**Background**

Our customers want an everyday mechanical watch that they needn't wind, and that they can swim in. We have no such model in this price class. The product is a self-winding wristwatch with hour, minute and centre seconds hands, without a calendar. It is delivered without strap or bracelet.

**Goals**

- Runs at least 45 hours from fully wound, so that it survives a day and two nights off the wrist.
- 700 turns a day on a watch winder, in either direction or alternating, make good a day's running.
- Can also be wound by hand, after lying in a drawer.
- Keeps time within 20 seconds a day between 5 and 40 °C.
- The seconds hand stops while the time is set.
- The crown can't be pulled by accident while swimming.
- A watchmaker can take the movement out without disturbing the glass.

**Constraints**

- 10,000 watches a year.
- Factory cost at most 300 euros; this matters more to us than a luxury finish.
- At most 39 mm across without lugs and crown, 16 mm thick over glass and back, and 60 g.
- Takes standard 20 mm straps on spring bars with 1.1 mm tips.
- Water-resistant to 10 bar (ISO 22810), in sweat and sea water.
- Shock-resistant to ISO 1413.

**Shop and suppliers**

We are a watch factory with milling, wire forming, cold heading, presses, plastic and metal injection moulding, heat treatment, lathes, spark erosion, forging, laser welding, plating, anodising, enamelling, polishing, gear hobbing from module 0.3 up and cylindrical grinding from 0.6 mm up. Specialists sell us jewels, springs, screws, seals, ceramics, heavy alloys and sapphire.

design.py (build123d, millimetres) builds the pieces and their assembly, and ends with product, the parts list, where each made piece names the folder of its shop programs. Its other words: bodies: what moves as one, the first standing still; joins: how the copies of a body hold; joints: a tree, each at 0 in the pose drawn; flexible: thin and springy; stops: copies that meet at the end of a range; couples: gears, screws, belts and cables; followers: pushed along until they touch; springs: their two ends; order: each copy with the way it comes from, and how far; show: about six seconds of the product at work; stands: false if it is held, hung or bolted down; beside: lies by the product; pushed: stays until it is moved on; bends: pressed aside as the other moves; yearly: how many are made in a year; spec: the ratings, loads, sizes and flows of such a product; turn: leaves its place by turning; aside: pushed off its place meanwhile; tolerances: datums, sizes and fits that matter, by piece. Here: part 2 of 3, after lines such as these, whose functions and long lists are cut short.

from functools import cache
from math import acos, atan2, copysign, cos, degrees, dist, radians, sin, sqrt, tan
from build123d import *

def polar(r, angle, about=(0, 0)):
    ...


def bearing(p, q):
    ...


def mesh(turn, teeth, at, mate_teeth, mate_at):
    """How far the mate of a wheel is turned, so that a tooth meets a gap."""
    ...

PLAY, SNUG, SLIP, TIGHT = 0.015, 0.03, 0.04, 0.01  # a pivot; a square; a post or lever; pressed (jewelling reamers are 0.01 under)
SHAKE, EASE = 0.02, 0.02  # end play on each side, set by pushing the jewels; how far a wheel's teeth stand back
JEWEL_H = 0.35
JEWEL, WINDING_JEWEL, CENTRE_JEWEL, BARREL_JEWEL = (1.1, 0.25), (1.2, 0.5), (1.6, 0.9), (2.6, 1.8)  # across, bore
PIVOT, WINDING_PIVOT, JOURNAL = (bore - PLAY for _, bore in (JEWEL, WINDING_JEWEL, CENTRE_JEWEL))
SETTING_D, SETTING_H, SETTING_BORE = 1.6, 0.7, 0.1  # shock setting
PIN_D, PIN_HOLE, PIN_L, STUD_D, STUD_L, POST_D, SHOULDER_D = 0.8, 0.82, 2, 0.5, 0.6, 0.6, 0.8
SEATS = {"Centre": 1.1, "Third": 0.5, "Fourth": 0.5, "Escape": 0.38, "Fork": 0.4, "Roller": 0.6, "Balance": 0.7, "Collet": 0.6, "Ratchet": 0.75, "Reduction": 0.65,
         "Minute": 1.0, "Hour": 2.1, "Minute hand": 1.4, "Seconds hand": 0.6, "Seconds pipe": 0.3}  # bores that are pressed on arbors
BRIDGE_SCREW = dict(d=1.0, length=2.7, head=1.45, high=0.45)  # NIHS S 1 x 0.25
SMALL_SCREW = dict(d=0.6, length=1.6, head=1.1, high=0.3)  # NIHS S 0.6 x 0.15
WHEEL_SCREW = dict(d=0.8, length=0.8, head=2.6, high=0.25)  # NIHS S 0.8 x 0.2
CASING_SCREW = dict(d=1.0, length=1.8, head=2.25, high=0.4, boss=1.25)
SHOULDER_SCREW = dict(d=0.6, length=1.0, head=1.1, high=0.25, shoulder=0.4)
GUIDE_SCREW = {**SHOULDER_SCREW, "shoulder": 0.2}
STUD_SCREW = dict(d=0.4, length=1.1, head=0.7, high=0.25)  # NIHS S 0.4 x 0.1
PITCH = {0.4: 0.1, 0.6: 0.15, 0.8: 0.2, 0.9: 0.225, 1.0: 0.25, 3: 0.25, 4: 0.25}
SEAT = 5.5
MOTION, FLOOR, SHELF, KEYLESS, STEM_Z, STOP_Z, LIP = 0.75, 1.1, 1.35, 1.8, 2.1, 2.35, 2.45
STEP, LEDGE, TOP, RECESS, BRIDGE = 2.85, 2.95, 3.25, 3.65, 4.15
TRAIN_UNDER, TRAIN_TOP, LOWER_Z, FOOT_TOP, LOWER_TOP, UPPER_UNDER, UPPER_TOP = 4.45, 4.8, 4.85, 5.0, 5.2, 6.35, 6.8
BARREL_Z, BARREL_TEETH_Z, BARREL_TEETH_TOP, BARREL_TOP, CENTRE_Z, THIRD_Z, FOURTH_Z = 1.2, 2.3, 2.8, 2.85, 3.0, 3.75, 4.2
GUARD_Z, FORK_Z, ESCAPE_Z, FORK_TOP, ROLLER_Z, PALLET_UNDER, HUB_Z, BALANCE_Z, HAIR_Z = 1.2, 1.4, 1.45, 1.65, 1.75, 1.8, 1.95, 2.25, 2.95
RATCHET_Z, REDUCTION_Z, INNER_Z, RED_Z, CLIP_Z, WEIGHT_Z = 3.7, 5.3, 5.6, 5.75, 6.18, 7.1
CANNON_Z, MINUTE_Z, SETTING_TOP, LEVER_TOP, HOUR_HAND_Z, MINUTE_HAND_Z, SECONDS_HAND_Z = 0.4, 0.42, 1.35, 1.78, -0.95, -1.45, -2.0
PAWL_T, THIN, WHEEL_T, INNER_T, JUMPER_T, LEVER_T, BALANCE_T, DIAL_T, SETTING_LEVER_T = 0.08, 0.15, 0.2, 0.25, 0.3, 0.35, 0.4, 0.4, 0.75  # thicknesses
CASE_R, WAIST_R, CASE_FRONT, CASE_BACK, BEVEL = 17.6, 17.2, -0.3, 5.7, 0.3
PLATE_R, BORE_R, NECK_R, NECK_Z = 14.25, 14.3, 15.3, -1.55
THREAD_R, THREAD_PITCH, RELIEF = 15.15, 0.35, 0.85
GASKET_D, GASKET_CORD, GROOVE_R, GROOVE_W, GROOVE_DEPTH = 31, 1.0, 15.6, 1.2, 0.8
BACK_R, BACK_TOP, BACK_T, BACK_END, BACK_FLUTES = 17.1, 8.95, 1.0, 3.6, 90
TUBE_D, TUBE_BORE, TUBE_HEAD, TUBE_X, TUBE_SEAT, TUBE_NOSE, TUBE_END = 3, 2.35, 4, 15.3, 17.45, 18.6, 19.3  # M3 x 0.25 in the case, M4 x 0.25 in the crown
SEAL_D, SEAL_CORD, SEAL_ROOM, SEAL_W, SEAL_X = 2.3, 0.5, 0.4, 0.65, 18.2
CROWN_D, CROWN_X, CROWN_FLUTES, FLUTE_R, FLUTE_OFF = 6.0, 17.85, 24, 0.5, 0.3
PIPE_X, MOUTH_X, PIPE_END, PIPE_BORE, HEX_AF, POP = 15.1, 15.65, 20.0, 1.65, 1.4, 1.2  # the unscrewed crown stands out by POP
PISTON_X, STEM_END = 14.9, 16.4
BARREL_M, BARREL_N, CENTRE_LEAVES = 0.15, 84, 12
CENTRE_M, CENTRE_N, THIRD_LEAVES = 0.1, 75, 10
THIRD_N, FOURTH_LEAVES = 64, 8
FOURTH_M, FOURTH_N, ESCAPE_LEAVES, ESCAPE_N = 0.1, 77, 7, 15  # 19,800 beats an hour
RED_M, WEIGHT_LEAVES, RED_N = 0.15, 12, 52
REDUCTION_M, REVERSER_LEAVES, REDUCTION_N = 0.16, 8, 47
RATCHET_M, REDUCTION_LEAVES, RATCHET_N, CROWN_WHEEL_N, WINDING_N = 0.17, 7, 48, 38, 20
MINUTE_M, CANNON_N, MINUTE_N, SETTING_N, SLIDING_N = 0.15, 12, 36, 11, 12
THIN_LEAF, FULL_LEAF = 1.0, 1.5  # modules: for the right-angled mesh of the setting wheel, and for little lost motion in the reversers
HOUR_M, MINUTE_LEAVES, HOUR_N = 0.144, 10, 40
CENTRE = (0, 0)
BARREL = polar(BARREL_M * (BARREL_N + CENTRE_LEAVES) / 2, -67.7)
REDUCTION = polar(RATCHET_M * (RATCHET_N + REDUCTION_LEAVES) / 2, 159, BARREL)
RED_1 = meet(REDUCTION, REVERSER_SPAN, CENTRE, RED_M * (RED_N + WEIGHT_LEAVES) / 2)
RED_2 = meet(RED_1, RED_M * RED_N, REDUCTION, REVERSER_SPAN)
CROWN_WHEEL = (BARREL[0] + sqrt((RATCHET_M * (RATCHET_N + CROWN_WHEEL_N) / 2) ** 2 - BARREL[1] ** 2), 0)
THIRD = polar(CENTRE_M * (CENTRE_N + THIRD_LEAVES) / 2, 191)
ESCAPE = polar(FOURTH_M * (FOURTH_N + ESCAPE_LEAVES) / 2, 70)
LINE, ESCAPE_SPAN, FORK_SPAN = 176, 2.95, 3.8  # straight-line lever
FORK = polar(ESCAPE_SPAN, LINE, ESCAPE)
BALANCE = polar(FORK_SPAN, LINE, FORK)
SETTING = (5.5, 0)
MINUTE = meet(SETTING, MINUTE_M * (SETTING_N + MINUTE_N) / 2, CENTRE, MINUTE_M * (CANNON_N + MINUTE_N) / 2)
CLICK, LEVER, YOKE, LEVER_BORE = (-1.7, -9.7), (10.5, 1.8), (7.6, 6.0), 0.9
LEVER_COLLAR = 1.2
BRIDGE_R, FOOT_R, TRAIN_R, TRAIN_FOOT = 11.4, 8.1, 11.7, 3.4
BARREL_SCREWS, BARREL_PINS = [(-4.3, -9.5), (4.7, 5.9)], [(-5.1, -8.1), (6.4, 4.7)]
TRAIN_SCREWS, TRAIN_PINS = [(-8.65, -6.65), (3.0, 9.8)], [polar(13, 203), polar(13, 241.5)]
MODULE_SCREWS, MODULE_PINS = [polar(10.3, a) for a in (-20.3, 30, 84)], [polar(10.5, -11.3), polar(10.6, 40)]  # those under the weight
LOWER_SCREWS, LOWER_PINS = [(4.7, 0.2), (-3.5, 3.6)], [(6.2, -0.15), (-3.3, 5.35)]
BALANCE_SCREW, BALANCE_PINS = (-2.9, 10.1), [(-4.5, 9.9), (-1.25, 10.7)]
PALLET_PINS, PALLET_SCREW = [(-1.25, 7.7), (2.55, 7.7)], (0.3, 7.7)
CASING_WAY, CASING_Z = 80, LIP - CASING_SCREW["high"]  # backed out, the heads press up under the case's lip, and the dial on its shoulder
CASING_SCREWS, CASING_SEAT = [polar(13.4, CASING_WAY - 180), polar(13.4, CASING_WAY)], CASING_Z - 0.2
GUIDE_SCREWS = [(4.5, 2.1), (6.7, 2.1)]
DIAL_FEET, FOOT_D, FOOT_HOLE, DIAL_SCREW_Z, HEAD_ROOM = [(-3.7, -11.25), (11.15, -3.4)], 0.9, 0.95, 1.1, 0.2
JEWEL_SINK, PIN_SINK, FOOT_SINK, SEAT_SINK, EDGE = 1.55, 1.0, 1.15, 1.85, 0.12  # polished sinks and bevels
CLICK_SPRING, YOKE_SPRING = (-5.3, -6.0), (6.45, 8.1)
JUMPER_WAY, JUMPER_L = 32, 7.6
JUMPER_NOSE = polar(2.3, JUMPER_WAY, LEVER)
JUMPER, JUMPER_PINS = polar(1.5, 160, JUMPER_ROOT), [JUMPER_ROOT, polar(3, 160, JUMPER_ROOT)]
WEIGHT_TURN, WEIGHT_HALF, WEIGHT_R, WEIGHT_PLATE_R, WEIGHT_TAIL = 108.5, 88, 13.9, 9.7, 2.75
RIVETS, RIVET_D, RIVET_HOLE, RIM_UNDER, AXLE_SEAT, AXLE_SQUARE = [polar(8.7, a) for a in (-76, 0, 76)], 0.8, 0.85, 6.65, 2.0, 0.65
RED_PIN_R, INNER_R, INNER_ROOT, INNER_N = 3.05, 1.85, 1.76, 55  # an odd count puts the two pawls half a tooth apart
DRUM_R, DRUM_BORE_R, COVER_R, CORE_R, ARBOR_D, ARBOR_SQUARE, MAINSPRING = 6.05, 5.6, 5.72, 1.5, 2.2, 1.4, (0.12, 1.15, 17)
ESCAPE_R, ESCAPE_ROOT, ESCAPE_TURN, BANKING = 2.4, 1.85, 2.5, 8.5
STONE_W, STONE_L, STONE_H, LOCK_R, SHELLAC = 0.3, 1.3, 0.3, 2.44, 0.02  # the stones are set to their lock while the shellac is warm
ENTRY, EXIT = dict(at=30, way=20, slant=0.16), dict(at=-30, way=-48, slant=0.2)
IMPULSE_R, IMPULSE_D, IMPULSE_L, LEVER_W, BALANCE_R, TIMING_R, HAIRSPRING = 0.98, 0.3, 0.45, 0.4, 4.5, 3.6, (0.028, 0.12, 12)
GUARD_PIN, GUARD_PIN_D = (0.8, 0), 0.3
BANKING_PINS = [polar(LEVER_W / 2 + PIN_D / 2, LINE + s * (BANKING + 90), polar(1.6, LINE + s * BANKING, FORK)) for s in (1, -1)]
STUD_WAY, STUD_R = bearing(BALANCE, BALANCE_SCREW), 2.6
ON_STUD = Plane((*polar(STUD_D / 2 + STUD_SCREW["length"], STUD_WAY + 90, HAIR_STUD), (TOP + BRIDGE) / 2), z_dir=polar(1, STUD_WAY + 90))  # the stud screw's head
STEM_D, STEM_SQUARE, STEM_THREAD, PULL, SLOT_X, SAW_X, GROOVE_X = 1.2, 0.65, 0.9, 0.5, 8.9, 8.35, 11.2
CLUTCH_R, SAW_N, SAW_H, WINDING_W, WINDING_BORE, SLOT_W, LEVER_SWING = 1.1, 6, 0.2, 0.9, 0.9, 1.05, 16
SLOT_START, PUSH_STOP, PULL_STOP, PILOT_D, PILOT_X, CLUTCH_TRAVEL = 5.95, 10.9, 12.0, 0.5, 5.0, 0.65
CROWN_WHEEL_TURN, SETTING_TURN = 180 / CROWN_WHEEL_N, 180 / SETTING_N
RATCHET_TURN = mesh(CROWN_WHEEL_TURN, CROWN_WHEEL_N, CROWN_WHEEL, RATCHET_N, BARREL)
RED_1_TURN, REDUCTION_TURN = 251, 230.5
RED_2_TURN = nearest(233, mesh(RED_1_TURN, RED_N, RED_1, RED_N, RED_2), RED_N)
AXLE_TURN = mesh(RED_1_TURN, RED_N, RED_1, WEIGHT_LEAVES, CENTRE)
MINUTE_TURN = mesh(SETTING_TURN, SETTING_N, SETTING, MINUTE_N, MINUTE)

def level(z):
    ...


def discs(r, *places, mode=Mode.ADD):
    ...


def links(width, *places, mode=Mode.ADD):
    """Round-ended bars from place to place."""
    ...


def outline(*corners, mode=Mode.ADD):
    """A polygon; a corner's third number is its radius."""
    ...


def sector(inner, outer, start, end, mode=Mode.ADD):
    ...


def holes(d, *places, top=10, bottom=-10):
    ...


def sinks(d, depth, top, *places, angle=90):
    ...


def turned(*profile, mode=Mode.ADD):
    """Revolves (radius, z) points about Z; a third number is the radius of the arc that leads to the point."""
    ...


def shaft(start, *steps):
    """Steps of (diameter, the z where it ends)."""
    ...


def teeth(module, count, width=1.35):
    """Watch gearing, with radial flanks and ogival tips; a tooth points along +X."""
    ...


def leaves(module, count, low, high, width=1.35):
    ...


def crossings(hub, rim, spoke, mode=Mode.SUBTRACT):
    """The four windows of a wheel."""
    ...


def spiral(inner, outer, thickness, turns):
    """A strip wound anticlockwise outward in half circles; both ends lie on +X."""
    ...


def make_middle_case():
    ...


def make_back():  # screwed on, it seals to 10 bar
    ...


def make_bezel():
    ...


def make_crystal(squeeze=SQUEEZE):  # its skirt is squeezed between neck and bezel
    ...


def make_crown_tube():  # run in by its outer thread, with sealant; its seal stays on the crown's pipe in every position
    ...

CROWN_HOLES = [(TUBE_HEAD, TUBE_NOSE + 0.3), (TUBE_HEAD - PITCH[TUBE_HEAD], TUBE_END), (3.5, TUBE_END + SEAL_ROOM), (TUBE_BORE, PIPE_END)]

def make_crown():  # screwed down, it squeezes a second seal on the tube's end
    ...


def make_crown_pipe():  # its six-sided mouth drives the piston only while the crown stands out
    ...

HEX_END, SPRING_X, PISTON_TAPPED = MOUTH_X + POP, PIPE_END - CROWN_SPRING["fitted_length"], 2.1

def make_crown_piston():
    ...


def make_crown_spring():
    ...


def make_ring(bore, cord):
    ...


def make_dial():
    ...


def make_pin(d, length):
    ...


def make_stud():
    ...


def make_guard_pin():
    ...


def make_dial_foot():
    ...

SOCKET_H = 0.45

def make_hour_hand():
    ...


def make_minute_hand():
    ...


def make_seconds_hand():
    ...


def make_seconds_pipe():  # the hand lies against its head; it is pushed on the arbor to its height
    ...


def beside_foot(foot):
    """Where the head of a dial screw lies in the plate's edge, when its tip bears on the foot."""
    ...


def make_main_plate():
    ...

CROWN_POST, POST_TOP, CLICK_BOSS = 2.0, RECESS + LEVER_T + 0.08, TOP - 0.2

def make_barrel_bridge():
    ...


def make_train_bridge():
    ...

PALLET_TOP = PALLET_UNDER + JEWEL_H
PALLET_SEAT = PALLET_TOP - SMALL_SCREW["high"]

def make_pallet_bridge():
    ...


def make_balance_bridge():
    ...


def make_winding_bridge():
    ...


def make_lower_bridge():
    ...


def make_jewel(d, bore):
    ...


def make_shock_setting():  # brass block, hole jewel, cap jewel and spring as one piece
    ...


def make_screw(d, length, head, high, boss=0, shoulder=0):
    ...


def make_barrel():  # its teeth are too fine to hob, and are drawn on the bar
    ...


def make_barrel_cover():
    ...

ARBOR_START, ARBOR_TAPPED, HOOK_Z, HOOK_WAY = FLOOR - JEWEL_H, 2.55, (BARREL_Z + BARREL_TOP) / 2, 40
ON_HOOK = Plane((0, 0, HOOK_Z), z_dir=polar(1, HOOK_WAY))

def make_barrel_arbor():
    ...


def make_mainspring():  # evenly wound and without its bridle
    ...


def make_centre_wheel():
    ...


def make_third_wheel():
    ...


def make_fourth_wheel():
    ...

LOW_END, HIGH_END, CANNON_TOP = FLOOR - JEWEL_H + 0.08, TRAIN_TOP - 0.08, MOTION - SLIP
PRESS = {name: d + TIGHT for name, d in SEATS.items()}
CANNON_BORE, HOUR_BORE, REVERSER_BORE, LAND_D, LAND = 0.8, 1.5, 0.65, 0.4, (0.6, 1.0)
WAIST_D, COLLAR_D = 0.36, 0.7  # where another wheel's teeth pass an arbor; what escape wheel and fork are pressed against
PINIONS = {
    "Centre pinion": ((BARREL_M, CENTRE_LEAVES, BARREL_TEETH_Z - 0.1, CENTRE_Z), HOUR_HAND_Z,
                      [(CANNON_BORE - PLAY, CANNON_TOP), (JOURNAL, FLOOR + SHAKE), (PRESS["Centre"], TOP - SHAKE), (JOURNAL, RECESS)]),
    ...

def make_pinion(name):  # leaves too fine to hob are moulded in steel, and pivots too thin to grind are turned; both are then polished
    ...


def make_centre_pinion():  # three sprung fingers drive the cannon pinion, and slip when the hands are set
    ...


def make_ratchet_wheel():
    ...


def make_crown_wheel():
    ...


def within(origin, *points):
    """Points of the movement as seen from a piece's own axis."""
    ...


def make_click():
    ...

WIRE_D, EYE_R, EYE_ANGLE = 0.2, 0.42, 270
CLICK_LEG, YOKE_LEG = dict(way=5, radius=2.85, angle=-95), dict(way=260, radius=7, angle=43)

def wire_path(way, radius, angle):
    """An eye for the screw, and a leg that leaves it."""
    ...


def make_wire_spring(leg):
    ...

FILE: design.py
# Escapement and balance

def make_escape_wheel():
    tooth = [(ESCAPE_ROOT, 6.5), (2.33, 0), (ESCAPE_R, 3), (2.15, 5.5), (ESCAPE_ROOT, 13)]  # radius, angle
    with BuildPart() as wheel:
        with BuildSketch():
            outline(*[polar(r, a + 360 * k / ESCAPE_N) for k in range(ESCAPE_N) for r, a in tooth])
            crossings(0.6, ESCAPE_ROOT - 0.32, 0.32)
            Circle(SEATS["Escape"] / 2, mode=Mode.SUBTRACT)
        extrude(amount=WHEEL_T)
    return wheel.part

def stone_place(at, way, slant):
    """A stone's locking corner and direction, seen from the fork."""
    return Location(polar(LOCK_R, at, (-ESCAPE_SPAN, 0)), way)


def make_stone(at, way, slant):
    with BuildPart() as stone:
        with BuildSketch():
            outline((0, 0), (-slant, -STONE_W), (STONE_L, -STONE_W), (STONE_L, 0))
        extrude(amount=STONE_H)
    return stone.part


def fork_hub():
    Circle(0.46)
    links(0.66, CENTRE, GUARD_PIN)


def fork_holes():
    holes(SEATS["Fork"], CENTRE)
    holes(GUARD_PIN_D - TIGHT, GUARD_PIN)  # the pin keeps guard and fork in line


def make_pallet_fork():
    notch = IMPULSE_D / 2 + 0.02
    horn = [(FORK_SPAN - IMPULSE_R + x, y) for x, y in ((-0.55, LEVER_W / 2), (-0.3, 0.5), (0.25, 0.62), (0.25, 0.5), (0.05, notch), (-0.22, notch))]
    with BuildPart() as fork:
        with BuildSketch():
            fork_hub()
            outline((0, LEVER_W / 2), *horn, *[(x, -y) for x, y in horn[::-1]], (0, -LEVER_W / 2))
            links(0.55, (0.2, 0.9), (0.15, 0), (0.05, -1.6))
            with Locations(stone_place(**ENTRY), stone_place(**EXIT)), Locations((STONE_L - 0.25, -STONE_W / 2)):
                RectangleRounded(1.2, STONE_W + 0.65, 0.2)
            with Locations(stone_place(**ENTRY), stone_place(**EXIT)), Locations((STONE_L / 2, -STONE_W / 2)):
                Rectangle(STONE_L + 2 * SHELLAC, STONE_W + SHELLAC, mode=Mode.SUBTRACT)
        extrude(amount=FORK_TOP - FORK_Z)
        fork_holes()
    return fork.part


def make_guard():
    with BuildPart() as guard:
        with BuildSketch():
            fork_hub()
            outline((0, -0.16), (3, -0.12), (3.24, -0.03), (3.24, 0.03), (3, 0.12), (0, 0.16))
        extrude(amount=FORK_Z - GUARD_Z)
        fork_holes()
    return guard.part


PALLET_STEPS = [(PIVOT, FLOOR + SHAKE), (PRESS["Fork"], FORK_TOP), (COLLAR_D, PALLET_UNDER - SHAKE), (PIVOT, PALLET_TOP - 0.08)]
STAFF_START, STAFF_PIVOT, TRUNNION, CONE, SAFETY_R, SAFETY_Z = FLOOR - 0.38, SETTING_BORE - PLAY, 0.3, 0.13, 0.68, FLOOR + 0.06
STAFF_STEPS = [(STAFF_PIVOT, FLOOR - 0.08), (TRUNNION, SAFETY_Z), (PRESS["Roller"], HUB_Z), (1.3, BALANCE_Z),
               (PRESS["Balance"], BALANCE_Z + BALANCE_T), (PRESS["Collet"], TOP - 0.06), (TRUNNION, TOP + 0.08), (STAFF_PIVOT, TOP + 0.38)]
ROLLER_STEPS = [(2 * SAFETY_R, FORK_Z - 0.06), (1.0, ROLLER_Z), (2.9, HUB_Z)]
CRESCENT = (1.0, 0.5)  # distance from the axis, radius


def make_pallet_arbor():
    with BuildPart() as arbor:
        shaft(LOW_END, *PALLET_STEPS)
    return arbor.part


def make_balance_staff():  # roller and balance are pressed against its hub
    with BuildPart() as staff:
        shaft(STAFF_START, *STAFF_STEPS)
        for root, way in ((STAFF_STEPS[0][1], -1), (STAFF_STEPS[-2][1], 1)):  # the pivots run out in cones
            turned((0, root), (TRUNNION / 2, root), (STAFF_PIVOT / 2, root + way * CONE), (0, root + way * CONE))
    return staff.part


def make_roller():
    with BuildPart() as roller:
        shaft(SAFETY_Z, *ROLLER_STEPS)
        holes(2 * CRESCENT[1], (CRESCENT[0], 0), top=FORK_Z)  # lets the guard pass
        holes(SEATS["Roller"], CENTRE)
        holes(IMPULSE_D - TIGHT, (IMPULSE_R, 0))
    return roller.part


TIMING_STUDS = [polar(TIMING_R, 90 * k) for k in range(4)]


def make_balance(rim=BALANCE_R):  # ground to its inertia, poised on its staff, and paired with a hairspring of its class
    with BuildPart() as balance:
        with BuildSketch():
            Circle(rim)
            crossings(0.9, BALANCE_R - 0.5, 0.5)
            discs(0.7, *TIMING_STUDS)
            discs((STUD_D - TIGHT) / 2, *TIMING_STUDS, mode=Mode.SUBTRACT)
            Circle(SEATS["Balance"] / 2, mode=Mode.SUBTRACT)
        extrude(amount=BALANCE_T)
    return balance.part


def make_timing_weight():
    with BuildPart() as weight:
        with BuildSketch():
            discs(0.75, (-0.15, 0))  # off centre: turning the weights sets the rate by 8 minutes a day either way
            Circle(STUD_D / 2 - 0.03, mode=Mode.SUBTRACT)
            Rectangle(1, 0.2, align=(Align.MIN, Align.CENTER), mode=Mode.SUBTRACT)  # the slit lets it grip its stud
        extrude(amount=WHEEL_T)
    return weight.part


def make_hairspring():
    thickness, height, turns = HAIRSPRING
    with BuildPart() as spring:
        with BuildSketch():
            spiral(0.56, STUD_R - STUD_D / 2 + 0.02, thickness, turns)
        extrude(amount=height)
        with BuildSketch(level(height + 0.05)):  # collet; it is turned on the staff to set the beat
            Circle(0.56)
            Circle(SEATS["Collet"] / 2, mode=Mode.SUBTRACT)
        extrude(amount=-0.45)
        with BuildSketch():  # stud
            discs(STUD_D / 2, (STUD_R, 0))
        extrude(amount=1)
    return spring.part


# Self-winding

RIM_TOP = [(7.9, WEIGHT_Z), (WEIGHT_PLATE_R + 0.03, WEIGHT_Z), (WEIGHT_PLATE_R + 0.03, WEIGHT_Z + LEVER_T),
           (10.25, WEIGHT_Z + LEVER_T), (13.3, 6.55), (WEIGHT_R, 5.95), (WEIGHT_R, 3.8)]
RIM_BOTTOM = [(12.1, 3.8), (12.1, 5.35), (10.6, 5.35), (9.3, RIM_UNDER), (7.9, RIM_UNDER)]


def make_weight_rim():
    with BuildPart() as rim:
        turned(*RIM_TOP, *RIM_BOTTOM)
        with BuildSketch():
            sector(5, 15, -WEIGHT_HALF, WEIGHT_HALF)
        extrude(amount=10, mode=Mode.INTERSECT)
        holes(RIVET_HOLE, *RIVETS)
    return rim.part

def make_weight_plate():
    with BuildPart() as plate:
        with BuildSketch():
            outline(polar(WEIGHT_PLATE_R, -WEIGHT_HALF), (12, -12), (12, 12), polar(WEIGHT_PLATE_R, WEIGHT_HALF), (-WEIGHT_TAIL, 0, 1.5))
            Circle(WEIGHT_PLATE_R, mode=Mode.INTERSECT)
            for k in (-1, 0, 1):  # the slots let the plate give under a knock
                sector(4.65, 5.4, 66.5 * k - 25.5, 66.5 * k + 25.5, mode=Mode.SUBTRACT)
            for k in (-1.5, -0.5, 0.5, 1.5):
                sector(6.3, 7, 68 * k - 28, 68 * k + 28, mode=Mode.SUBTRACT)
            discs(RIVET_HOLE / 2, *RIVETS, mode=Mode.SUBTRACT)
            Circle(AXLE_SEAT / 2, mode=Mode.SUBTRACT)
        extrude(amount=LEVER_T)
        chamfer(plate.edges().group_by(Axis.Z)[-1].filter_by(GeomType.CIRCLE).group_by(SortBy.RADIUS)[-1], EDGE)
    return plate.part


RIVET_GRIP = WEIGHT_Z + LEVER_T - RIM_UNDER
RIVET_HEAD = [(RIVET_D / 2, 0), (0.65, 0), (0.65, 0.08), (0.1, 0.2, -2), (0, 0.2)]


def make_rivet():
    with BuildPart() as rivet:
        turned((0, -RIVET_GRIP - 0.14), (0.75, -RIVET_GRIP - 0.14), (0.75, -RIVET_GRIP), (RIVET_D / 2, -RIVET_GRIP), *RIVET_HEAD)
    return rivet.part


AXLE_START, AXLE_COLLAR, CLIP_GROOVE, CLIP_MOUTH = LOWER_Z + 0.08, CLIP_Z - 0.14, 0.7, 0.6
AXLE_STEPS = [(WINDING_PIVOT, LOWER_TOP + 0.1), (JOURNAL, CLIP_Z - SHAKE), (CLIP_GROOVE, UPPER_UNDER), (JOURNAL, UPPER_UNDER + JEWEL_H + SHAKE),
              (1.3, WEIGHT_Z - 0.12), (AXLE_SEAT + 0.6, WEIGHT_Z), (AXLE_SEAT + 3 * TIGHT, WEIGHT_Z + LEVER_T), (3.4, WEIGHT_Z + LEVER_T + 0.15)]


def make_weight_axle(steps=AXLE_STEPS):  # its seat stays soft, and is riveted over under the plate
    with BuildPart() as axle:
        shaft(AXLE_START, *steps)
        chamfer(axle.edges().sort_by(Axis.Z)[-1], 0.07)
        with BuildSketch(level(AXLE_COLLAR)):  # the pinion's square
            Circle(1)
            Rectangle(AXLE_SQUARE - SNUG, AXLE_SQUARE - SNUG, mode=Mode.SUBTRACT)
        extrude(amount=-2, mode=Mode.SUBTRACT)
    return axle.part


def make_weight_pinion():
    with BuildPart() as pinion:
        with BuildSketch():
            teeth(RED_M, WEIGHT_LEAVES)
            Rectangle(AXLE_SQUARE, AXLE_SQUARE, mode=Mode.SUBTRACT)
        extrude(amount=AXLE_COLLAR - LOWER_TOP - 2 * SHAKE)
    return pinion.part


def make_weight_clip():
    with BuildPart() as clip:
        with BuildSketch():
            Circle(1.15)
            Circle(CLIP_GROOVE / 2, mode=Mode.SUBTRACT)
            for side in (1, -1):
                outline(CENTRE, (0, side * CLIP_MOUTH / 2), (0.35, side * CLIP_MOUTH / 2), (1.2, side * 0.5), (1.2, 0), mode=Mode.SUBTRACT)
                outline(*[polar(r, side * a) for r, a in ((0.3, 115), (0.95, 68), (0.97, 90), (0.97, 115), (0.97, 140), (0.95, 168), (0.2, 145))], mode=Mode.SUBTRACT)
        extrude(amount=THIN)
    return clip.part


RED_RIVETS, RED_R, RED_H, RED_TEETH_H, RED_BORE, RED_SINK = [(RED_PIN_R, 0), (-RED_PIN_R, 0)], 3.45, 0.5, 0.25, 4.6, 0.08
DRUM_START = INNER_Z + INNER_T + SHAKE - RED_Z
DRUM_STEPS = [(RED_BORE - PLAY, RED_TEETH_H), (2 * RED_R, RED_H), (1.0, UPPER_UNDER - RED_Z - SHAKE)]  # spigot and hub


def make_reversing_wheel():  # teeth too fine to hob are blanked on a ring, which the drum centres
    with BuildPart() as wheel:
        leaves(RED_M, RED_N, 0, RED_TEETH_H)
        holes(RED_BORE, CENTRE)
        holes(STUD_D, *RED_RIVETS)
    return wheel.part


def make_reversing_drum():
    with BuildPart() as drum:
        shaft(DRUM_START, *DRUM_STEPS)
        holes(REVERSER_BORE, CENTRE)
        holes(STUD_D, *RED_RIVETS)
        sinks(STUD_D + 2 * RED_SINK, RED_SINK, RED_H, *RED_RIVETS)
    return drum.part


PAWL_RIVET_HEAD = [(0, -0.07), (0.4, -0.07), (0.4, 0), (STUD_D / 2, 0)]


def make_pawl_rivet():  # holds pawl ring, wheel and drum together
    with BuildPart() as rivet:
        turned(*PAWL_RIVET_HEAD, (STUD_D / 2, PAWL_T + RED_H - RED_SINK), (STUD_D / 2 + RED_SINK, PAWL_T + RED_H), (0, PAWL_T + RED_H))
    return rivet.part


PAWL_R, PAWL_W, PAWL_NOSE, PAWL_PRELOAD, UNDERCUT = 1.97, 0.1, 115, 0.02, 0.02


def make_pawl_ring():  # two straight arms, soft across and stiff along, pull the ratchet by undercut hooks
    tip = INNER_ROOT - PAWL_PRELOAD
    with BuildPart() as ring:
        with BuildSketch():
            Circle(RED_R)
            Circle(RED_R - 0.3, mode=Mode.SUBTRACT)
            discs(0.45, *RED_RIVETS)
            with PolarLocations(0, 2, PAWL_NOSE):
                outline((PAWL_R + PAWL_W / 2, -2.55), (PAWL_R + PAWL_W / 2, 0.2), (PAWL_R - PAWL_W / 2, 0.2), (tip + 0.01, 0), (tip, -1.4 * UNDERCUT),
                        (PAWL_R - PAWL_W / 2, 0.8 * UNDERCUT), (PAWL_R - PAWL_W / 2, -2.55))
            discs(STUD_D / 2, *RED_RIVETS, mode=Mode.SUBTRACT)
        extrude(amount=PAWL_T)
    return ring.part


def make_inner_ratchet():
    tooth = ((INNER_R, -0.8), (INNER_R, 0), (INNER_ROOT, -degrees(UNDERCUT / INNER_ROOT)))
    with BuildPart() as ratchet:
        with BuildSketch():
            outline(*[polar(r, a + 360 * k / INNER_N) for k in range(INNER_N) for r, a in tooth])
            Circle(SEATS["Ratchet"] / 2, mode=Mode.SUBTRACT)
        extrude(amount=INNER_T)
    return ratchet.part


def make_reduction_wheel():
    with BuildPart() as wheel:
        with BuildSketch():
            teeth(REDUCTION_M, REDUCTION_N)
            with PolarLocations(2.2, 4):
                Circle(0.625, mode=Mode.SUBTRACT)
            Circle(SEATS["Reduction"] / 2, mode=Mode.SUBTRACT)
        extrude(amount=THIN)
    return wheel.part


# Winding by hand, setting and motion work

SQUARE_END, PILOT_POINT = SLOT_X - WINDING_W / 2, 0.13
STEM_STEPS = [(PILOT_D - SLIP, SLOT_START), (WINDING_BORE - SLIP, SLOT_X + 0.5), (STEM_D - SLIP, GROOVE_X - 0.35), (0.6, GROOVE_X + 0.35),
              (STEM_D - SLIP, PLATE_R - RELIEF), (STEM_THREAD, STEM_END)]  # tap 10: 0.9 x 0.225


def make_stem():  # its pointed pilot finds both pinions, and runs in the plate
    with BuildPart() as stem:
        shaft(PILOT_X, *STEM_STEPS)
        ends = stem.edges().filter_by(GeomType.CIRCLE).group_by(Axis.Z)[:2]
        chamfer([end.sort_by(SortBy.RADIUS)[-1] for end in ends], PILOT_POINT)
        with BuildSketch(level(SQUARE_END)):
            Circle(1)
            Rectangle(STEM_SQUARE - SNUG, STEM_SQUARE - SNUG, mode=Mode.SUBTRACT)
        extrude(amount=-4, mode=Mode.SUBTRACT)
    return stem.part


@cache
def saw_teeth():
    """Face teeth that look up; a second set, turned over, nests in them."""
    with BuildPart() as tooth:
        with BuildSketch(level(-SAW_H)):
            sector(0.5, CLUTCH_R - 0.05, -180 / SAW_N, 180 / SAW_N)
        extrude(amount=2 * SAW_H)
        split(bisect_by=Plane(CENTRE, z_dir=(0, SAW_H, 2 * CLUTCH_R * sin(radians(180 / SAW_N)))), keep=Keep.BOTTOM)
    with BuildPart() as ring, PolarLocations(0, SAW_N):
        add(tooth.part)
    return ring.part


def make_winding_pinion():
    with BuildPart() as pinion:
        shaft(SLOT_X - WINDING_W / 2, (2.8, SLOT_X + WINDING_W / 2))
        leaves(RATCHET_M, WINDING_N, SLOT_X + 0.03, SLOT_X + WINDING_W / 2)
        with Locations(Location((0, 0, SAW_X), (180, 0, 0))):
            add(saw_teeth())
        holes(WINDING_BORE, CENTRE)
    return pinion.part


SLIDING_START, SLIDING_FLANGE, SLIDING_FACE, YOKE_W, YOKE_L, YOKE_TAIL, YOKE_SWING = 6.85, 7.2, SAW_X - 0.15, 0.55, YOKE[1], 2.2, 6.5


def make_sliding_pinion():
    with BuildPart() as pinion:
        shaft(SLIDING_FLANGE, (2 * CLUTCH_R, YOKE[0] - YOKE_W / 2), (1.4, YOKE[0] + YOKE_W / 2), (2 * CLUTCH_R, SLIDING_FACE))
        leaves(MINUTE_M, SLIDING_N, SLIDING_START, SLIDING_FLANGE, THIN_LEAF)
        with PolarLocations(0.9, SLIDING_N, 180 / SLIDING_N), Locations(Location((0, 0, SLIDING_START), (45, 0, 0))):
            Box(0.44, 0.36, 0.36, mode=Mode.SUBTRACT)  # pointed leaves find the setting wheel's gaps
        with Locations((0, 0, SAW_X)):
            add(saw_teeth())
        Box(STEM_SQUARE, STEM_SQUARE, 20, mode=Mode.SUBTRACT)
    return pinion.part


LEVER_Z, YOKE_Z = LEVER_TOP - SETTING_LEVER_T, SHELF - SHAKE - LEVER_T  # let down to free the stem, the lever still meets yoke and jumper


def make_setting_lever():
    finger, beak = (GROOVE_X - LEVER[0], -1.9), JUMPER_WAY - LEVER_SWING / 2
    with BuildPart() as lever:
        with BuildSketch():
            Circle(0.75)
            links(0.6, CENTRE, (-0.6, 1.5), (-2.0, 1.95))  # tips the yoke
            links(0.42, finger, polar(1.9, 90 - LEVER_SWING / 2, finger))
            discs(0.3, finger)  # lies in the stem's groove
            outline(CENTRE, (0.75, -1.2), (0.9, 0))
            outline(CENTRE, (0.75, -0.9), polar(0.7, beak - 50), (*polar(2.2, beak), 0.1), polar(0.7, beak + 90))
            Circle(SMALL_SCREW["d"] / 2, mode=Mode.SUBTRACT)
        extrude(amount=SETTING_LEVER_T)
    return lever.part


LEVER_SCREW_START = LEVER_Z - 0.2  # two turns back free the stem, and the lever stays on
LEVER_SCREW_STEPS = [(SMALL_SCREW["d"], LEVER_TOP), (LEVER_BORE - SLIP, STEP + SHAKE), (LEVER_COLLAR - SLIP, BRIDGE - SHAKE), (LEVER_BORE - SLIP, FOOT_TOP - 0.1)]


def make_lever_screw():
    with BuildPart() as screw:
        shaft(LEVER_SCREW_START, *LEVER_SCREW_STEPS)
        with Locations((0, 0, LEVER_SCREW_STEPS[-1][1])):
            Box(1, SMALL_SCREW["d"] / 3, 0.5, mode=Mode.SUBTRACT)
    return screw.part


def make_yoke():  # its finger lies across the sliding pinion's groove
    pad = (0, -YOKE_L)
    neck = polar(1.5, 90 + YOKE_SWING / 2, pad)
    with BuildPart() as yoke:
        with BuildSketch():
            Circle(0.8)
            outline((-0.45, 0), (-0.45, -3.8, 1), neck, (0.45, -3.8, 1), (0.45, 0))
            links(0.43, pad, polar(2.2, 90 + YOKE_SWING / 2, pad))
            discs(YOKE_W / 2 - 0.02, pad)
            links(0.7, CENTRE, (0, YOKE_TAIL))  # bears on the plate, so that the finger can't tip out of the groove
            Circle(SHOULDER_D / 2, mode=Mode.SUBTRACT)
        extrude(amount=LEVER_T)
    return yoke.part


STOP_GAP, STOP_LEAF, STOP_TRAVEL = 0.4, 0.19, CLUTCH_TRAVEL + 0.05


def make_stop_lever():
    """Rides in the sliding pinion's groove; with the crown pulled, its leaf bears on the balance's rim and stops the seconds."""
    (x0, y), (x1, _), finger = *GUIDE_SCREWS, YOKE_W / 2 - 0.02
    with BuildPart() as lever:
        with BuildSketch():
            outline((x0 - 0.8, y - 0.8, 0.2), (YOKE[0] - finger, y - 0.8), (YOKE[0] - finger, 0.72, 0.1), (YOKE[0] + finger, 0.72, 0.1), (YOKE[0] + finger, y - 0.8),
                    (x1 + 1.45, y - 0.8, 0.2), (x1 + 1.45, y + 0.8, 0.5), (x0 - 0.8, y + 0.8, 0.5))
            links(STOP_LEAF, (x0, y - 0.4), (0.5, y - 0.4), polar(BALANCE_R + STOP_GAP + STOP_LEAF / 2, 0, BALANCE))
            for x in (x0, x1):
                links(SHOULDER_D, (x, y), (x + STOP_TRAVEL, y), mode=Mode.SUBTRACT)
        extrude(amount=THIN)
    return lever.part


def make_jumper():
    """Its nose holds the setting lever's beak on either side: crown in, and crown out."""
    with BuildPart() as jumper:
        with BuildSketch():
            with Locations(Location(within(JUMPER, JUMPER_NOSE)[0], JUMPER_WAY)):
                outline((0.28, -0.5), (0.32, JUMPER_L), (-0.32, JUMPER_L), (-0.09, 0.8), (-0.65, 0), (-0.3, -0.5))
            links(1.6, *within(JUMPER, *JUMPER_PINS))
            Circle(SMALL_SCREW["d"] / 2 + 0.05, mode=Mode.SUBTRACT)
            discs(PIN_HOLE / 2, *within(JUMPER, *JUMPER_PINS), mode=Mode.SUBTRACT)
        extrude(amount=JUMPER_T)
    return jumper.part


def make_setting_wheel():
    with BuildPart() as wheel:
        leaves(MINUTE_M, SETTING_N, SLIP, SETTING_TOP, THIN_LEAF)
        holes(POST_D, CENTRE)
    return wheel.part


def make_minute_wheel():
    with BuildPart() as wheel:
        leaves(MINUTE_M, MINUTE_N, 0, WHEEL_T)
        holes(SEATS["Minute"], CENTRE)
    return wheel.part


HOUR_SEAT = SEATS["Hour"] + 2 * TIGHT
HOUR_STEPS = [(HOUR_SEAT, HOUR_HAND_Z + SOCKET_H), (2.5, SLIP), (HOUR_SEAT, SLIP + WHEEL_T), (2.7, CANNON_Z - SLIP)]


def make_hour_wheel():
    with BuildPart() as wheel:
        leaves(HOUR_M, HOUR_N, 0, WHEEL_T)
        holes(SEATS["Hour"], CENTRE)
    return wheel.part


def make_hour_pipe(steps=HOUR_STEPS):  # its end is riveted over the wheel
    with BuildPart() as pipe:
        shaft(HOUR_HAND_Z, *steps)
        holes(HOUR_BORE, CENTRE)
    return pipe.part


def place(at=CENTRE, z=0, turn=0):
    return Location((*at, SEAT + z), (0, 0, turn))


def hung(at=CENTRE, z=0, turn=0):
    return place(at, z, turn) * Rot(180, 0, 0)


if __name__ == "__main__":
    on_stem, weight, stones = place(z=STEM_Z) * Rot(0, 90, 0), place(turn=WEIGHT_TURN), place(FORK, FORK_Z, LINE)
    reds = [(RED_1, RED_1_TURN), (RED_2, RED_2_TURN)]
    jewel, centre_jewel, steady_pin, stud = make_jewel(*JEWEL), make_jewel(*CENTRE_JEWEL), make_pin(PIN_D, PIN_L), make_stud()
    bridge_screw, small_screw = make_screw(**BRIDGE_SCREW), make_screw(**SMALL_SCREW)
    pinned = [(BRIDGE, BARREL_PINS + BALANCE_PINS), (TRAIN_FOOT, TRAIN_PINS), (FOOT_TOP, MODULE_PINS),
              (UPPER_TOP - 0.15, LOWER_PINS), (PALLET_TOP, PALLET_PINS), (STEP, JUMPER_PINS)]
    screwed = [(BRIDGE, [*BARREL_SCREWS, BALANCE_SCREW]), (TRAIN_TOP, TRAIN_SCREWS[:1]), (BRIDGE, TRAIN_SCREWS[1:]), (FOOT_TOP, MODULE_SCREWS)]
    assembly = Compound(children=[
        place() * make_middle_case(),  # Middle case-1
        place() * make_bezel(),  # Bezel-1
        hung(z=CASE_FRONT) * make_crystal(),  # Crystal-1
        place(z=CASE_BACK - GROOVE_DEPTH + GASKET_CORD / 2) * make_ring(GASKET_D, GASKET_CORD),  # Back gasket-1
        hung((-45, 0), BACK_TOP - SEAT) * make_back(),  # Back-1
        on_stem * make_crown_tube(),  # Crown tube-1
        *[on_stem * Pos(0, 0, x) * make_ring(SEAL_D, SEAL_CORD) for x in (SEAL_X, TUBE_END + SEAL_ROOM / 2)],  # Crown seal
        on_stem * make_crown(),  # Crown-1
        on_stem * make_crown_pipe(),  # Crown pipe-1
        on_stem * make_crown_piston(),  # Crown piston-1
        on_stem * Pos(0, 0, SPRING_X) * make_crown_spring(),  # Crown spring-1
        hung() * make_dial(),  # Dial-1
        *[place(p) * make_dial_foot() for p in DIAL_FEET],  # Dial foot
        place(z=HOUR_HAND_Z, turn=215) * make_hour_hand(),  # Hour hand-1
        place(z=MINUTE_HAND_Z, turn=-30) * make_minute_hand(),  # Minute hand-1
        place(z=SECONDS_HAND_Z, turn=120) * make_seconds_hand(),  # Seconds hand-1
        place() * make_seconds_pipe(),  # Seconds pipe-1
        place() * make_main_plate(),  # Main plate-1

        place() * make_barrel_bridge(),  # Barrel bridge-1
        place() * make_train_bridge(),  # Train bridge-1
        place() * make_pallet_bridge(),  # Pallet bridge-1
        place() * make_balance_bridge(),  # Balance bridge-1
        place() * make_winding_bridge(),  # Winding bridge-1
        place(z=LOWER_Z) * make_lower_bridge(),  # Lower bridge-1
        *[hung(p, FLOOR) * jewel for p in (THIRD, ESCAPE, FORK)],  # Jewel
        place(FORK, PALLET_UNDER) * jewel,  # Jewel-4
        *[place(p, TRAIN_UNDER) * jewel for p in (CENTRE, THIRD, ESCAPE)],  # Jewel
        *[hung(p, LOWER_TOP) * jewel for p in (RED_1, RED_2)],  # Jewel
        *[place(p, UPPER_UNDER) * jewel for p in (REDUCTION, RED_1, RED_2)],  # Jewel
        *[at * make_jewel(*WINDING_JEWEL) for at in (hung(REDUCTION, RECESS), hung(z=LOWER_TOP))],  # Winding jewel
        *[at * centre_jewel for at in (hung(z=FLOOR), hung(BARREL, FLOOR), place(z=TOP), hung(z=UPPER_UNDER + JEWEL_H))],  # Centre jewel
        place(BARREL, TOP) * make_jewel(*BARREL_JEWEL),  # Barrel jewel-1
        *[at * make_shock_setting() for at in (hung(BALANCE, FLOOR), place(BALANCE, TOP))],  # Shock setting
        *[hung(p, z - 0.03) * steady_pin for z, pins in pinned for p in pins],  # Steady pin
        *[place(p) * steady_pin for p in BANKING_PINS],  # Banking pin
        *[place(p, z - BRIDGE_SCREW["high"], 28) * bridge_screw for z, screws in screwed for p in screws],  # Bridge screw
        place(PALLET_SCREW, PALLET_SEAT) * small_screw,  # Small screw-1
        place(CLICK_SPRING, RECESS + WIRE_D, 35) * small_screw,  # Small screw-2
        hung(YOKE_SPRING, SHELF - WIRE_D) * small_screw,  # Small screw-3
        hung(JUMPER, SHELF - JUMPER_T) * small_screw,  # Small screw-4
        *[hung(p, LOWER_Z) * small_screw for p in LOWER_SCREWS],  # Small screw
        *[place() * beside_foot(p).location * small_screw for p in DIAL_FEET],  # Small screw
        *[at * make_screw(**SHOULDER_SCREW) for at in (place(CLICK, RECESS + 0.4, 120), hung(YOKE, SHELF - 0.4))],  # Shoulder screw
        *[place(p, STOP_Z + GUIDE_SCREW["shoulder"]) * make_screw(**GUIDE_SCREW) for p in GUIDE_SCREWS],  # Guide screw
        place() * ON_STUD.location * make_screw(**STUD_SCREW),  # Stud screw-1
        *[place(p, z) * make_screw(**WHEEL_SCREW) for p, z in ((BARREL, RATCHET_Z + LEVER_T), (CROWN_WHEEL, POST_TOP))],  # Wheel screw
        *[place(p, CASING_Z, -22) * make_screw(**CASING_SCREW) for p in CASING_SCREWS],  # Casing screw
        place(BARREL, turn=bearing(BARREL, CENTRE)) * make_barrel(),  # Barrel-1
        place(BARREL, BARREL_Z) * make_barrel_cover(),  # Barrel cover-1
        place(BARREL, turn=RATCHET_TURN) * make_barrel_arbor(),  # Barrel arbor-1
        place(BARREL, HOOK_Z, RATCHET_TURN) * make_mainspring(),  # Mainspring-1
        place(BARREL, RATCHET_Z, RATCHET_TURN) * make_ratchet_wheel(),  # Ratchet wheel-1
        place(CROWN_WHEEL, RECESS + SHAKE, CROWN_WHEEL_TURN) * make_crown_wheel(),  # Crown wheel-1
        place(CLICK, RECESS + SHAKE, -1.5) * make_click(),  # Click-1
        place(CLICK_SPRING, RECESS) * make_wire_spring(CLICK_LEG),  # Click spring-1
        place(turn=bearing(CENTRE, BARREL) + 180 / CENTRE_LEAVES) * make_centre_pinion(),  # Centre pinion-1
        place(z=CENTRE_Z, turn=bearing(CENTRE, THIRD)) * make_centre_wheel(),  # Centre wheel-1
        place(THIRD, turn=bearing(THIRD, CENTRE) + 180 / THIRD_LEAVES) * make_pinion("Third pinion"),  # Third pinion-1
        place(THIRD, THIRD_Z, bearing(THIRD, CENTRE)) * make_third_wheel(),  # Third wheel-1
        place(turn=bearing(CENTRE, THIRD) + 180 / FOURTH_LEAVES) * make_pinion("Fourth pinion"),  # Fourth pinion-1
        place(z=FOURTH_Z, turn=bearing(CENTRE, ESCAPE)) * make_fourth_wheel(),  # Fourth wheel-1
        place(ESCAPE, turn=bearing(ESCAPE, CENTRE) + 180 / ESCAPE_LEAVES) * make_pinion("Escape pinion"),  # Escape pinion-1
        place(ESCAPE, ESCAPE_Z, LINE + ESCAPE_TURN) * make_escape_wheel(),  # Escape wheel-1
        place(FORK) * make_pallet_arbor(),  # Pallet arbor-1
        place(FORK, FORK_Z, LINE) * make_pallet_fork(),  # Pallet fork-1
        place(FORK, GUARD_Z, LINE) * make_guard(),  # Guard-1
        place(FORK, GUARD_Z, LINE) * Pos(*GUARD_PIN) * make_guard_pin(),  # Guard pin-1
        stones * stone_place(**ENTRY) * make_stone(**ENTRY),  # Entry stone-1
        stones * stone_place(**EXIT) * make_stone(**EXIT),  # Exit stone-1
        place(BALANCE, turn=LINE + 180) * make_balance_staff(),  # Balance staff-1
        place(BALANCE, turn=LINE + 180) * make_roller(),  # Roller-1
        place(polar(IMPULSE_R, LINE + 180, BALANCE), HUB_Z - IMPULSE_L) * make_pin(IMPULSE_D, IMPULSE_L),  # Impulse pin-1
        place(BALANCE, BALANCE_Z) * make_balance(),  # Balance-1
        *[place(BALANCE, BALANCE_Z) * Pos(*p) * stud for p in TIMING_STUDS],  # Stud
        *[place(BALANCE, BALANCE_Z + BALANCE_T, 90 * k) * Pos(TIMING_R, 0) * Rot(0, 0, 90) * make_timing_weight() for k in range(4)],  # Timing weight
        place(BALANCE, HAIR_Z, STUD_WAY) * make_hairspring(),  # Hairspring-1
        weight * make_weight_rim(),  # Weight rim-1
        weight * Pos(0, 0, WEIGHT_Z) * make_weight_plate(),  # Weight plate-1
        *[weight * Pos(*p, WEIGHT_Z + LEVER_T) * make_rivet() for p in RIVETS],  # Rivet
        place(turn=AXLE_TURN) * make_weight_axle(),  # Weight axle-1
        place(z=LOWER_TOP + SHAKE, turn=AXLE_TURN) * make_weight_pinion(),  # Weight pinion-1
        place(z=CLIP_Z, turn=90) * make_weight_clip(),  # Weight clip-1
        *[place(p, RED_Z, turn) * make_reversing_wheel() for p, turn in reds],  # Reversing wheel
        *[place(p, RED_Z, turn) * make_reversing_drum() for p, turn in reds],  # Reversing drum
        *[place(p, RED_Z - PAWL_T, turn) * Pos(*at) * make_pawl_rivet() for p, turn in reds for at in RED_RIVETS],  # Pawl rivet
        *[place(p, RED_Z - PAWL_T, turn) * make_pawl_ring() for p, turn in reds],  # Pawl ring
        *[place(p, INNER_Z, turn + PAWL_NOSE) * make_inner_ratchet() for p, turn in reds],  # Inner ratchet
        *[place(p, turn=mesh(REDUCTION_TURN, REDUCTION_N, REDUCTION, REVERSER_LEAVES, p)) * make_pinion("Reverser pinion") for p, _ in reds],  # Reverser pinion
        place(BARREL, turn=RATCHET_TURN) * ON_HOOK.offset(CORE_R + MAINSPRING[0] - STUD_L).location * stud,  # Stud-5
        place(REDUCTION, REDUCTION_Z, REDUCTION_TURN) * make_reduction_wheel(),  # Reduction wheel-1
        place(REDUCTION, turn=mesh(RATCHET_TURN, RATCHET_N, BARREL, REDUCTION_LEAVES, REDUCTION)) * make_pinion("Reduction pinion"),  # Reduction pinion-1
        on_stem * make_stem(),  # Stem-1
        on_stem * make_winding_pinion(),  # Winding pinion-1
        on_stem * make_sliding_pinion(),  # Sliding pinion-1
        place(LEVER, LEVER_Z) * make_setting_lever(),  # Setting lever-1
        place(LEVER, turn=40) * make_lever_screw(),  # Lever screw-1
        place(YOKE, YOKE_Z) * make_yoke(),  # Yoke-1
        place(YOKE_SPRING, SHELF - WIRE_D) * make_wire_spring(YOKE_LEG),  # Yoke spring-1
        place(JUMPER, SHELF - JUMPER_T) * make_jumper(),  # Jumper-1
        place(z=STOP_Z) * make_stop_lever(),  # Stop lever-1
        place(SETTING, turn=SETTING_TURN) * make_setting_wheel(),  # Setting wheel-1
        place(MINUTE, MINUTE_Z, MINUTE_TURN) * make_minute_wheel(),  # Minute wheel-1
        place(MINUTE, turn=bearing(MINUTE, CENTRE)) * make_pinion("Minute pinion"),  # Minute pinion-1
        place(turn=mesh(MINUTE_TURN, MINUTE_N, MINUTE, CANNON_N, CENTRE)) * make_pinion("Cannon pinion"),  # Cannon pinion-1
        place(z=SLIP, turn=bearing(CENTRE, MINUTE) + 180 / HOUR_N) * make_hour_wheel(),  # Hour wheel-1
        place() * make_hour_pipe(),  # Hour pipe-1
    ])


def made(material, finish, *names, **words):
    return {name: {"folder": name.lower().replace(" ", "_"), "material": material, "finish": finish, **words} for name in names}


def ruby(name):
    return {"bought": name, "material": "ruby", "finish": "#7a1030 plastic"}


def thread(male, d, start, end, pitch=None):
    return {"male": male, "d": d, "pitch": pitch or PITCH[d], "from": [0, 0, start], "to": [0, 0, end]}


def screw(name, finish, d, length, shoulder=0, locked=False, **_):
    return {"bought": f"slotted watch {name} S {d} x {length}" + f", shoulder {shoulder}" * bool(shoulder) + ", thread lock" * locked,
            "material": "steel", "finish": finish, "threads": [thread(True, d, -shoulder, -length)]}


def one(*names):
    return [name if name[-1].isdigit() or name[0] == "@" else f"{name}-1" for name in names]


def some(name, *numbers):
    return [f"{name}-{k}" for k in numbers]


def hinge(name, at, z, on="case", **words):
    return {"name": name, "type": "hinge", "on": on, "moves": name, "at": [*at, SEAT + z], "axis": UP, **words}


def along_stem(name, kind, on, **words):
    return {"name": name, "type": kind, "on": on, "moves": name, "at": [SLOT_X, 0, SEAT + STEM_Z], "axis": OUT, **words}


def gears(follows, drive, ratio, *between):
    return {"follows": follows, "drive": drive, "ratio": -ratio, "between": between}


def wire_spring(body, at, z, leg):
    path = place(at, z) * wire_path(**leg)
    return {"copy": f"{body.title()} spring-1", "from": ["case", [*path @ 0]], "to": [body, [*path @ 1]]}


def seats(under, *rows):
    """The reamed seats of jewels; a row is a jewel and its places."""
    return {"features": [{"at": [*polar((d - TIGHT) / 2, bearing(p, CENTRE) + 180, p), under + JEWEL_H / 2], "size": "H6", "position": 0.02} for (d, _), *places in rows for p in places]}


def put(*names, way=None, travel=14):
    return {"put": one(*names), "from": way or UP, "travel": travel}


def group(name, *steps):
    return {"group": name, "steps": steps}


UP, DOWN, OUT, IN = [0, 0, 1], [0, 0, -1], [1, 0, 0], [-1, 0, 0]
POPPED, PULLED = (round(360 * x / PITCH[TUBE_HEAD]) for x in (POP, POP + PULL))
REVERSERS = {k: [f"{name}-{k}" for name in ("Pawl ring", "Reversing wheel", "Reversing drum")] for k in (1, 2)}
PRESSED = {
    "Middle case-1": one("Crystal"),
    "Crystal-1": one("Bezel"),
    "Main plate-1": some("Jewel", 1, 2, 3) + some("Centre jewel", 1, 2) + one("Shock setting") + some("Banking pin", 1, 2) + some("Steady pin", 13, 14),
    "Pallet bridge-1": ["Jewel-4", *some("Steady pin", 11, 12)],
    "Balance bridge-1": ["Shock setting-2", *some("Steady pin", 3, 4)],
    "Barrel bridge-1": ["Winding jewel-1", "Centre jewel-3", "Barrel jewel-1", *some("Steady pin", 1, 2)],
    "Train bridge-1": some("Jewel", 5, 6, 7) + some("Steady pin", 5, 6),
    "Lower bridge-1": some("Jewel", 8, 9) + ["Winding jewel-2"],
    "Winding bridge-1": some("Jewel", 10, 11, 12) + ["Centre jewel-4"] + some("Steady pin", 7, 8, 9, 10),
    "Barrel arbor-1": ["Stud-5"],
    "Barrel-1": one("Barrel cover"),
    **{f"{name} pinion-1": one(f"{name} wheel") for name in ("Centre", "Third", "Escape", "Reduction", "Minute")},
    "Fourth pinion-1": one("Fourth wheel", "Seconds pipe"),
    "Seconds pipe-1": one("Seconds hand"),
    "Cannon pinion-1": one("Minute hand"),
    "Hour pipe-1": one("Hour hand"),
    **{name: one("Pallet fork", "Guard") for name in one("Pallet arbor", "Guard pin")},
    "Balance staff-1": one("Roller", "Balance"),
    "Roller-1": one("Impulse pin"),
    "Balance-1": some("Stud", 1, 2, 3, 4),
    **{f"Stud-{k}": [f"Timing weight-{k}"] for k in (1, 2, 3, 4)},  # a sprung grip, which lets them be turned
    **{f"Reverser pinion-{k}": [f"Inner ratchet-{k}"] for k in (1, 2)},
}

product = {
    "name": "Self-winding wristwatch",
    "yearly": 10000,
    "pieces": {
        **made("stainless steel 316", "stainless steel", "Middle case", "Bezel", "Back"),
        **made("stainless steel 316", "stainless steel", "Crown", threads=[thread(False, TUBE_HEAD, CROWN_X, CROWN_HOLES[0][1])]),
        **made("nickel silver", "nickel silver", "Crown tube", threads=[thread(True, TUBE_HEAD, TUBE_SEAT, TUBE_NOSE), thread(True, TUBE_D, TUBE_X, TUBE_SEAT - RELIEF)]),

        **made("stainless steel 316", "stainless steel", "Crown pipe"),
        **made("nickel silver", "nickel silver", "Crown piston", threads=[thread(False, STEM_THREAD, PISTON_X, STEM_END)]),
        **made("stainless steel 303", "steel", "Stud", "Guard pin"),
        **made("acrylic", "clear", "Crystal"),
        **made("brass C260", "nickel", "Main plate", "Barrel bridge", "Train bridge", "Pallet bridge", "Balance bridge", "Winding bridge"),
        **made("brass C360", "nickel", "Weight rim"),
        **made("brass C260", "nickel", "Lower bridge", "Hour hand", "Minute hand", "Seconds hand"),
        **made("brass C260", "nickel", "Rivet", set=True),
        **made("stainless steel 304", "steel", "Pawl rivet", set=True),
        **made("brass C260", "brass", "Dial", "Dial foot", "Centre wheel", "Third wheel", "Fourth wheel", "Minute wheel", "Hour wheel", "Timing weight"),
        **made("brass C260", "#b9b46e brass", "Reduction wheel"),
        **made("spring steel", "gold", "Ratchet wheel"),
        **made("brass C360", "gold", "Barrel"),
        **made("brass C360", "brass", "Seconds pipe", "Roller", "Barrel cover"),
        **made("brass C260", "brass", "Hour pipe", set=True),
        **made("phosphor bronze", "nickel", "Weight plate"),
        **made("phosphor bronze", "phosphor bronze", "Balance"),
        **made("aluminium 6061-T6", "#a03048 anodised", "Reversing wheel", "Reversing drum"),
        **made("stainless steel 420", "steel", *PINIONS, "Barrel arbor", "Stem"),
        **made("tool steel O1", "steel", "Pallet arbor", "Balance staff"),
        **made("stainless steel 420", "steel", "Weight pinion", "Winding pinion", "Sliding pinion", "Setting wheel"),
        **made("case-hardening steel 16MnCr5", "blackened steel", "Weight axle", set=True),
        **made("spring steel", "steel", "Crown wheel", "Click", "Escape wheel", "Pallet fork", "Guard", "Inner ratchet", "Yoke", "Crown spring"),
        **made("stainless steel 420", "steel", "Setting lever", threads=[thread(False, 0.6, 0, SETTING_LEVER_T)]),
        **made("spring steel", "steel", "Click spring", "Yoke spring", "Jumper", "Pawl ring", "Weight clip", "Stop lever", flexible=True),
        "Jewel": ruby("ruby hole jewel 1.1 x 0.25"),
        "Winding jewel": ruby("ruby hole jewel 1.2 x 0.5"),
        "Centre jewel": ruby("ruby hole jewel 1.6 x 0.9"),
        "Barrel jewel": ruby("ruby hole jewel 2.6 x 1.8"),
        "Shock setting": ruby("shock setting 1.6 with hole and cap jewel"),
        "Entry stone": ruby("ruby entry pallet stone 0.3"),
        "Exit stone": ruby("ruby exit pallet stone 0.3"),
        "Impulse pin": ruby("ruby impulse pin 0.3"),
        "Mainspring": {"bought": "mainspring 1.15 x 0.12 x 380 with slipping bridle", "material": "spring steel", "finish": "steel", "flexible": True},
        "Hairspring": {"bought": "self-compensating hairspring (Nivarox) with collet and stud, 19800 beats an hour, in classes of 0.3 %",
                       "material": "Nivarox nickel-iron spring alloy", "finish": "steel"},
        "Steady pin": {"bought": "ISO2338 0.8x2"},
        "Banking pin": {"bought": "ISO2338 0.8x2"},
        "Back gasket": {"bought": "ORING 31x1", "material": "rubber NBR", "finish": "black rubber"},
        "Crown seal": {"bought": "ORING 2.3x0.5", "material": "rubber NBR", "finish": "black rubber"},
        "Bridge screw": screw("screw", "blackened steel", **BRIDGE_SCREW),
        "Small screw": screw("screw", "steel", **SMALL_SCREW),
        "Wheel screw": screw("ratchet screw", "steel", **WHEEL_SCREW, locked=True),  # the crown wheel's is right-handed like the other
        "Casing screw": screw("casing screw", "steel", **CASING_SCREW),
        "Lever screw": {"bought": "slotted watch detent screw S 0.6 x 4.1", "material": "steel", "finish": "steel",
                        "threads": [thread(True, 0.6, LEVER_SCREW_START, LEVER_TOP)]},
        "Shoulder screw": screw("shoulder screw", "steel", **SHOULDER_SCREW, locked=True),
        "Guide screw": screw("shoulder screw", "steel", **GUIDE_SCREW, locked=True),
        "Stud screw": screw("stud screw", "steel", **STUD_SCREW),
    },
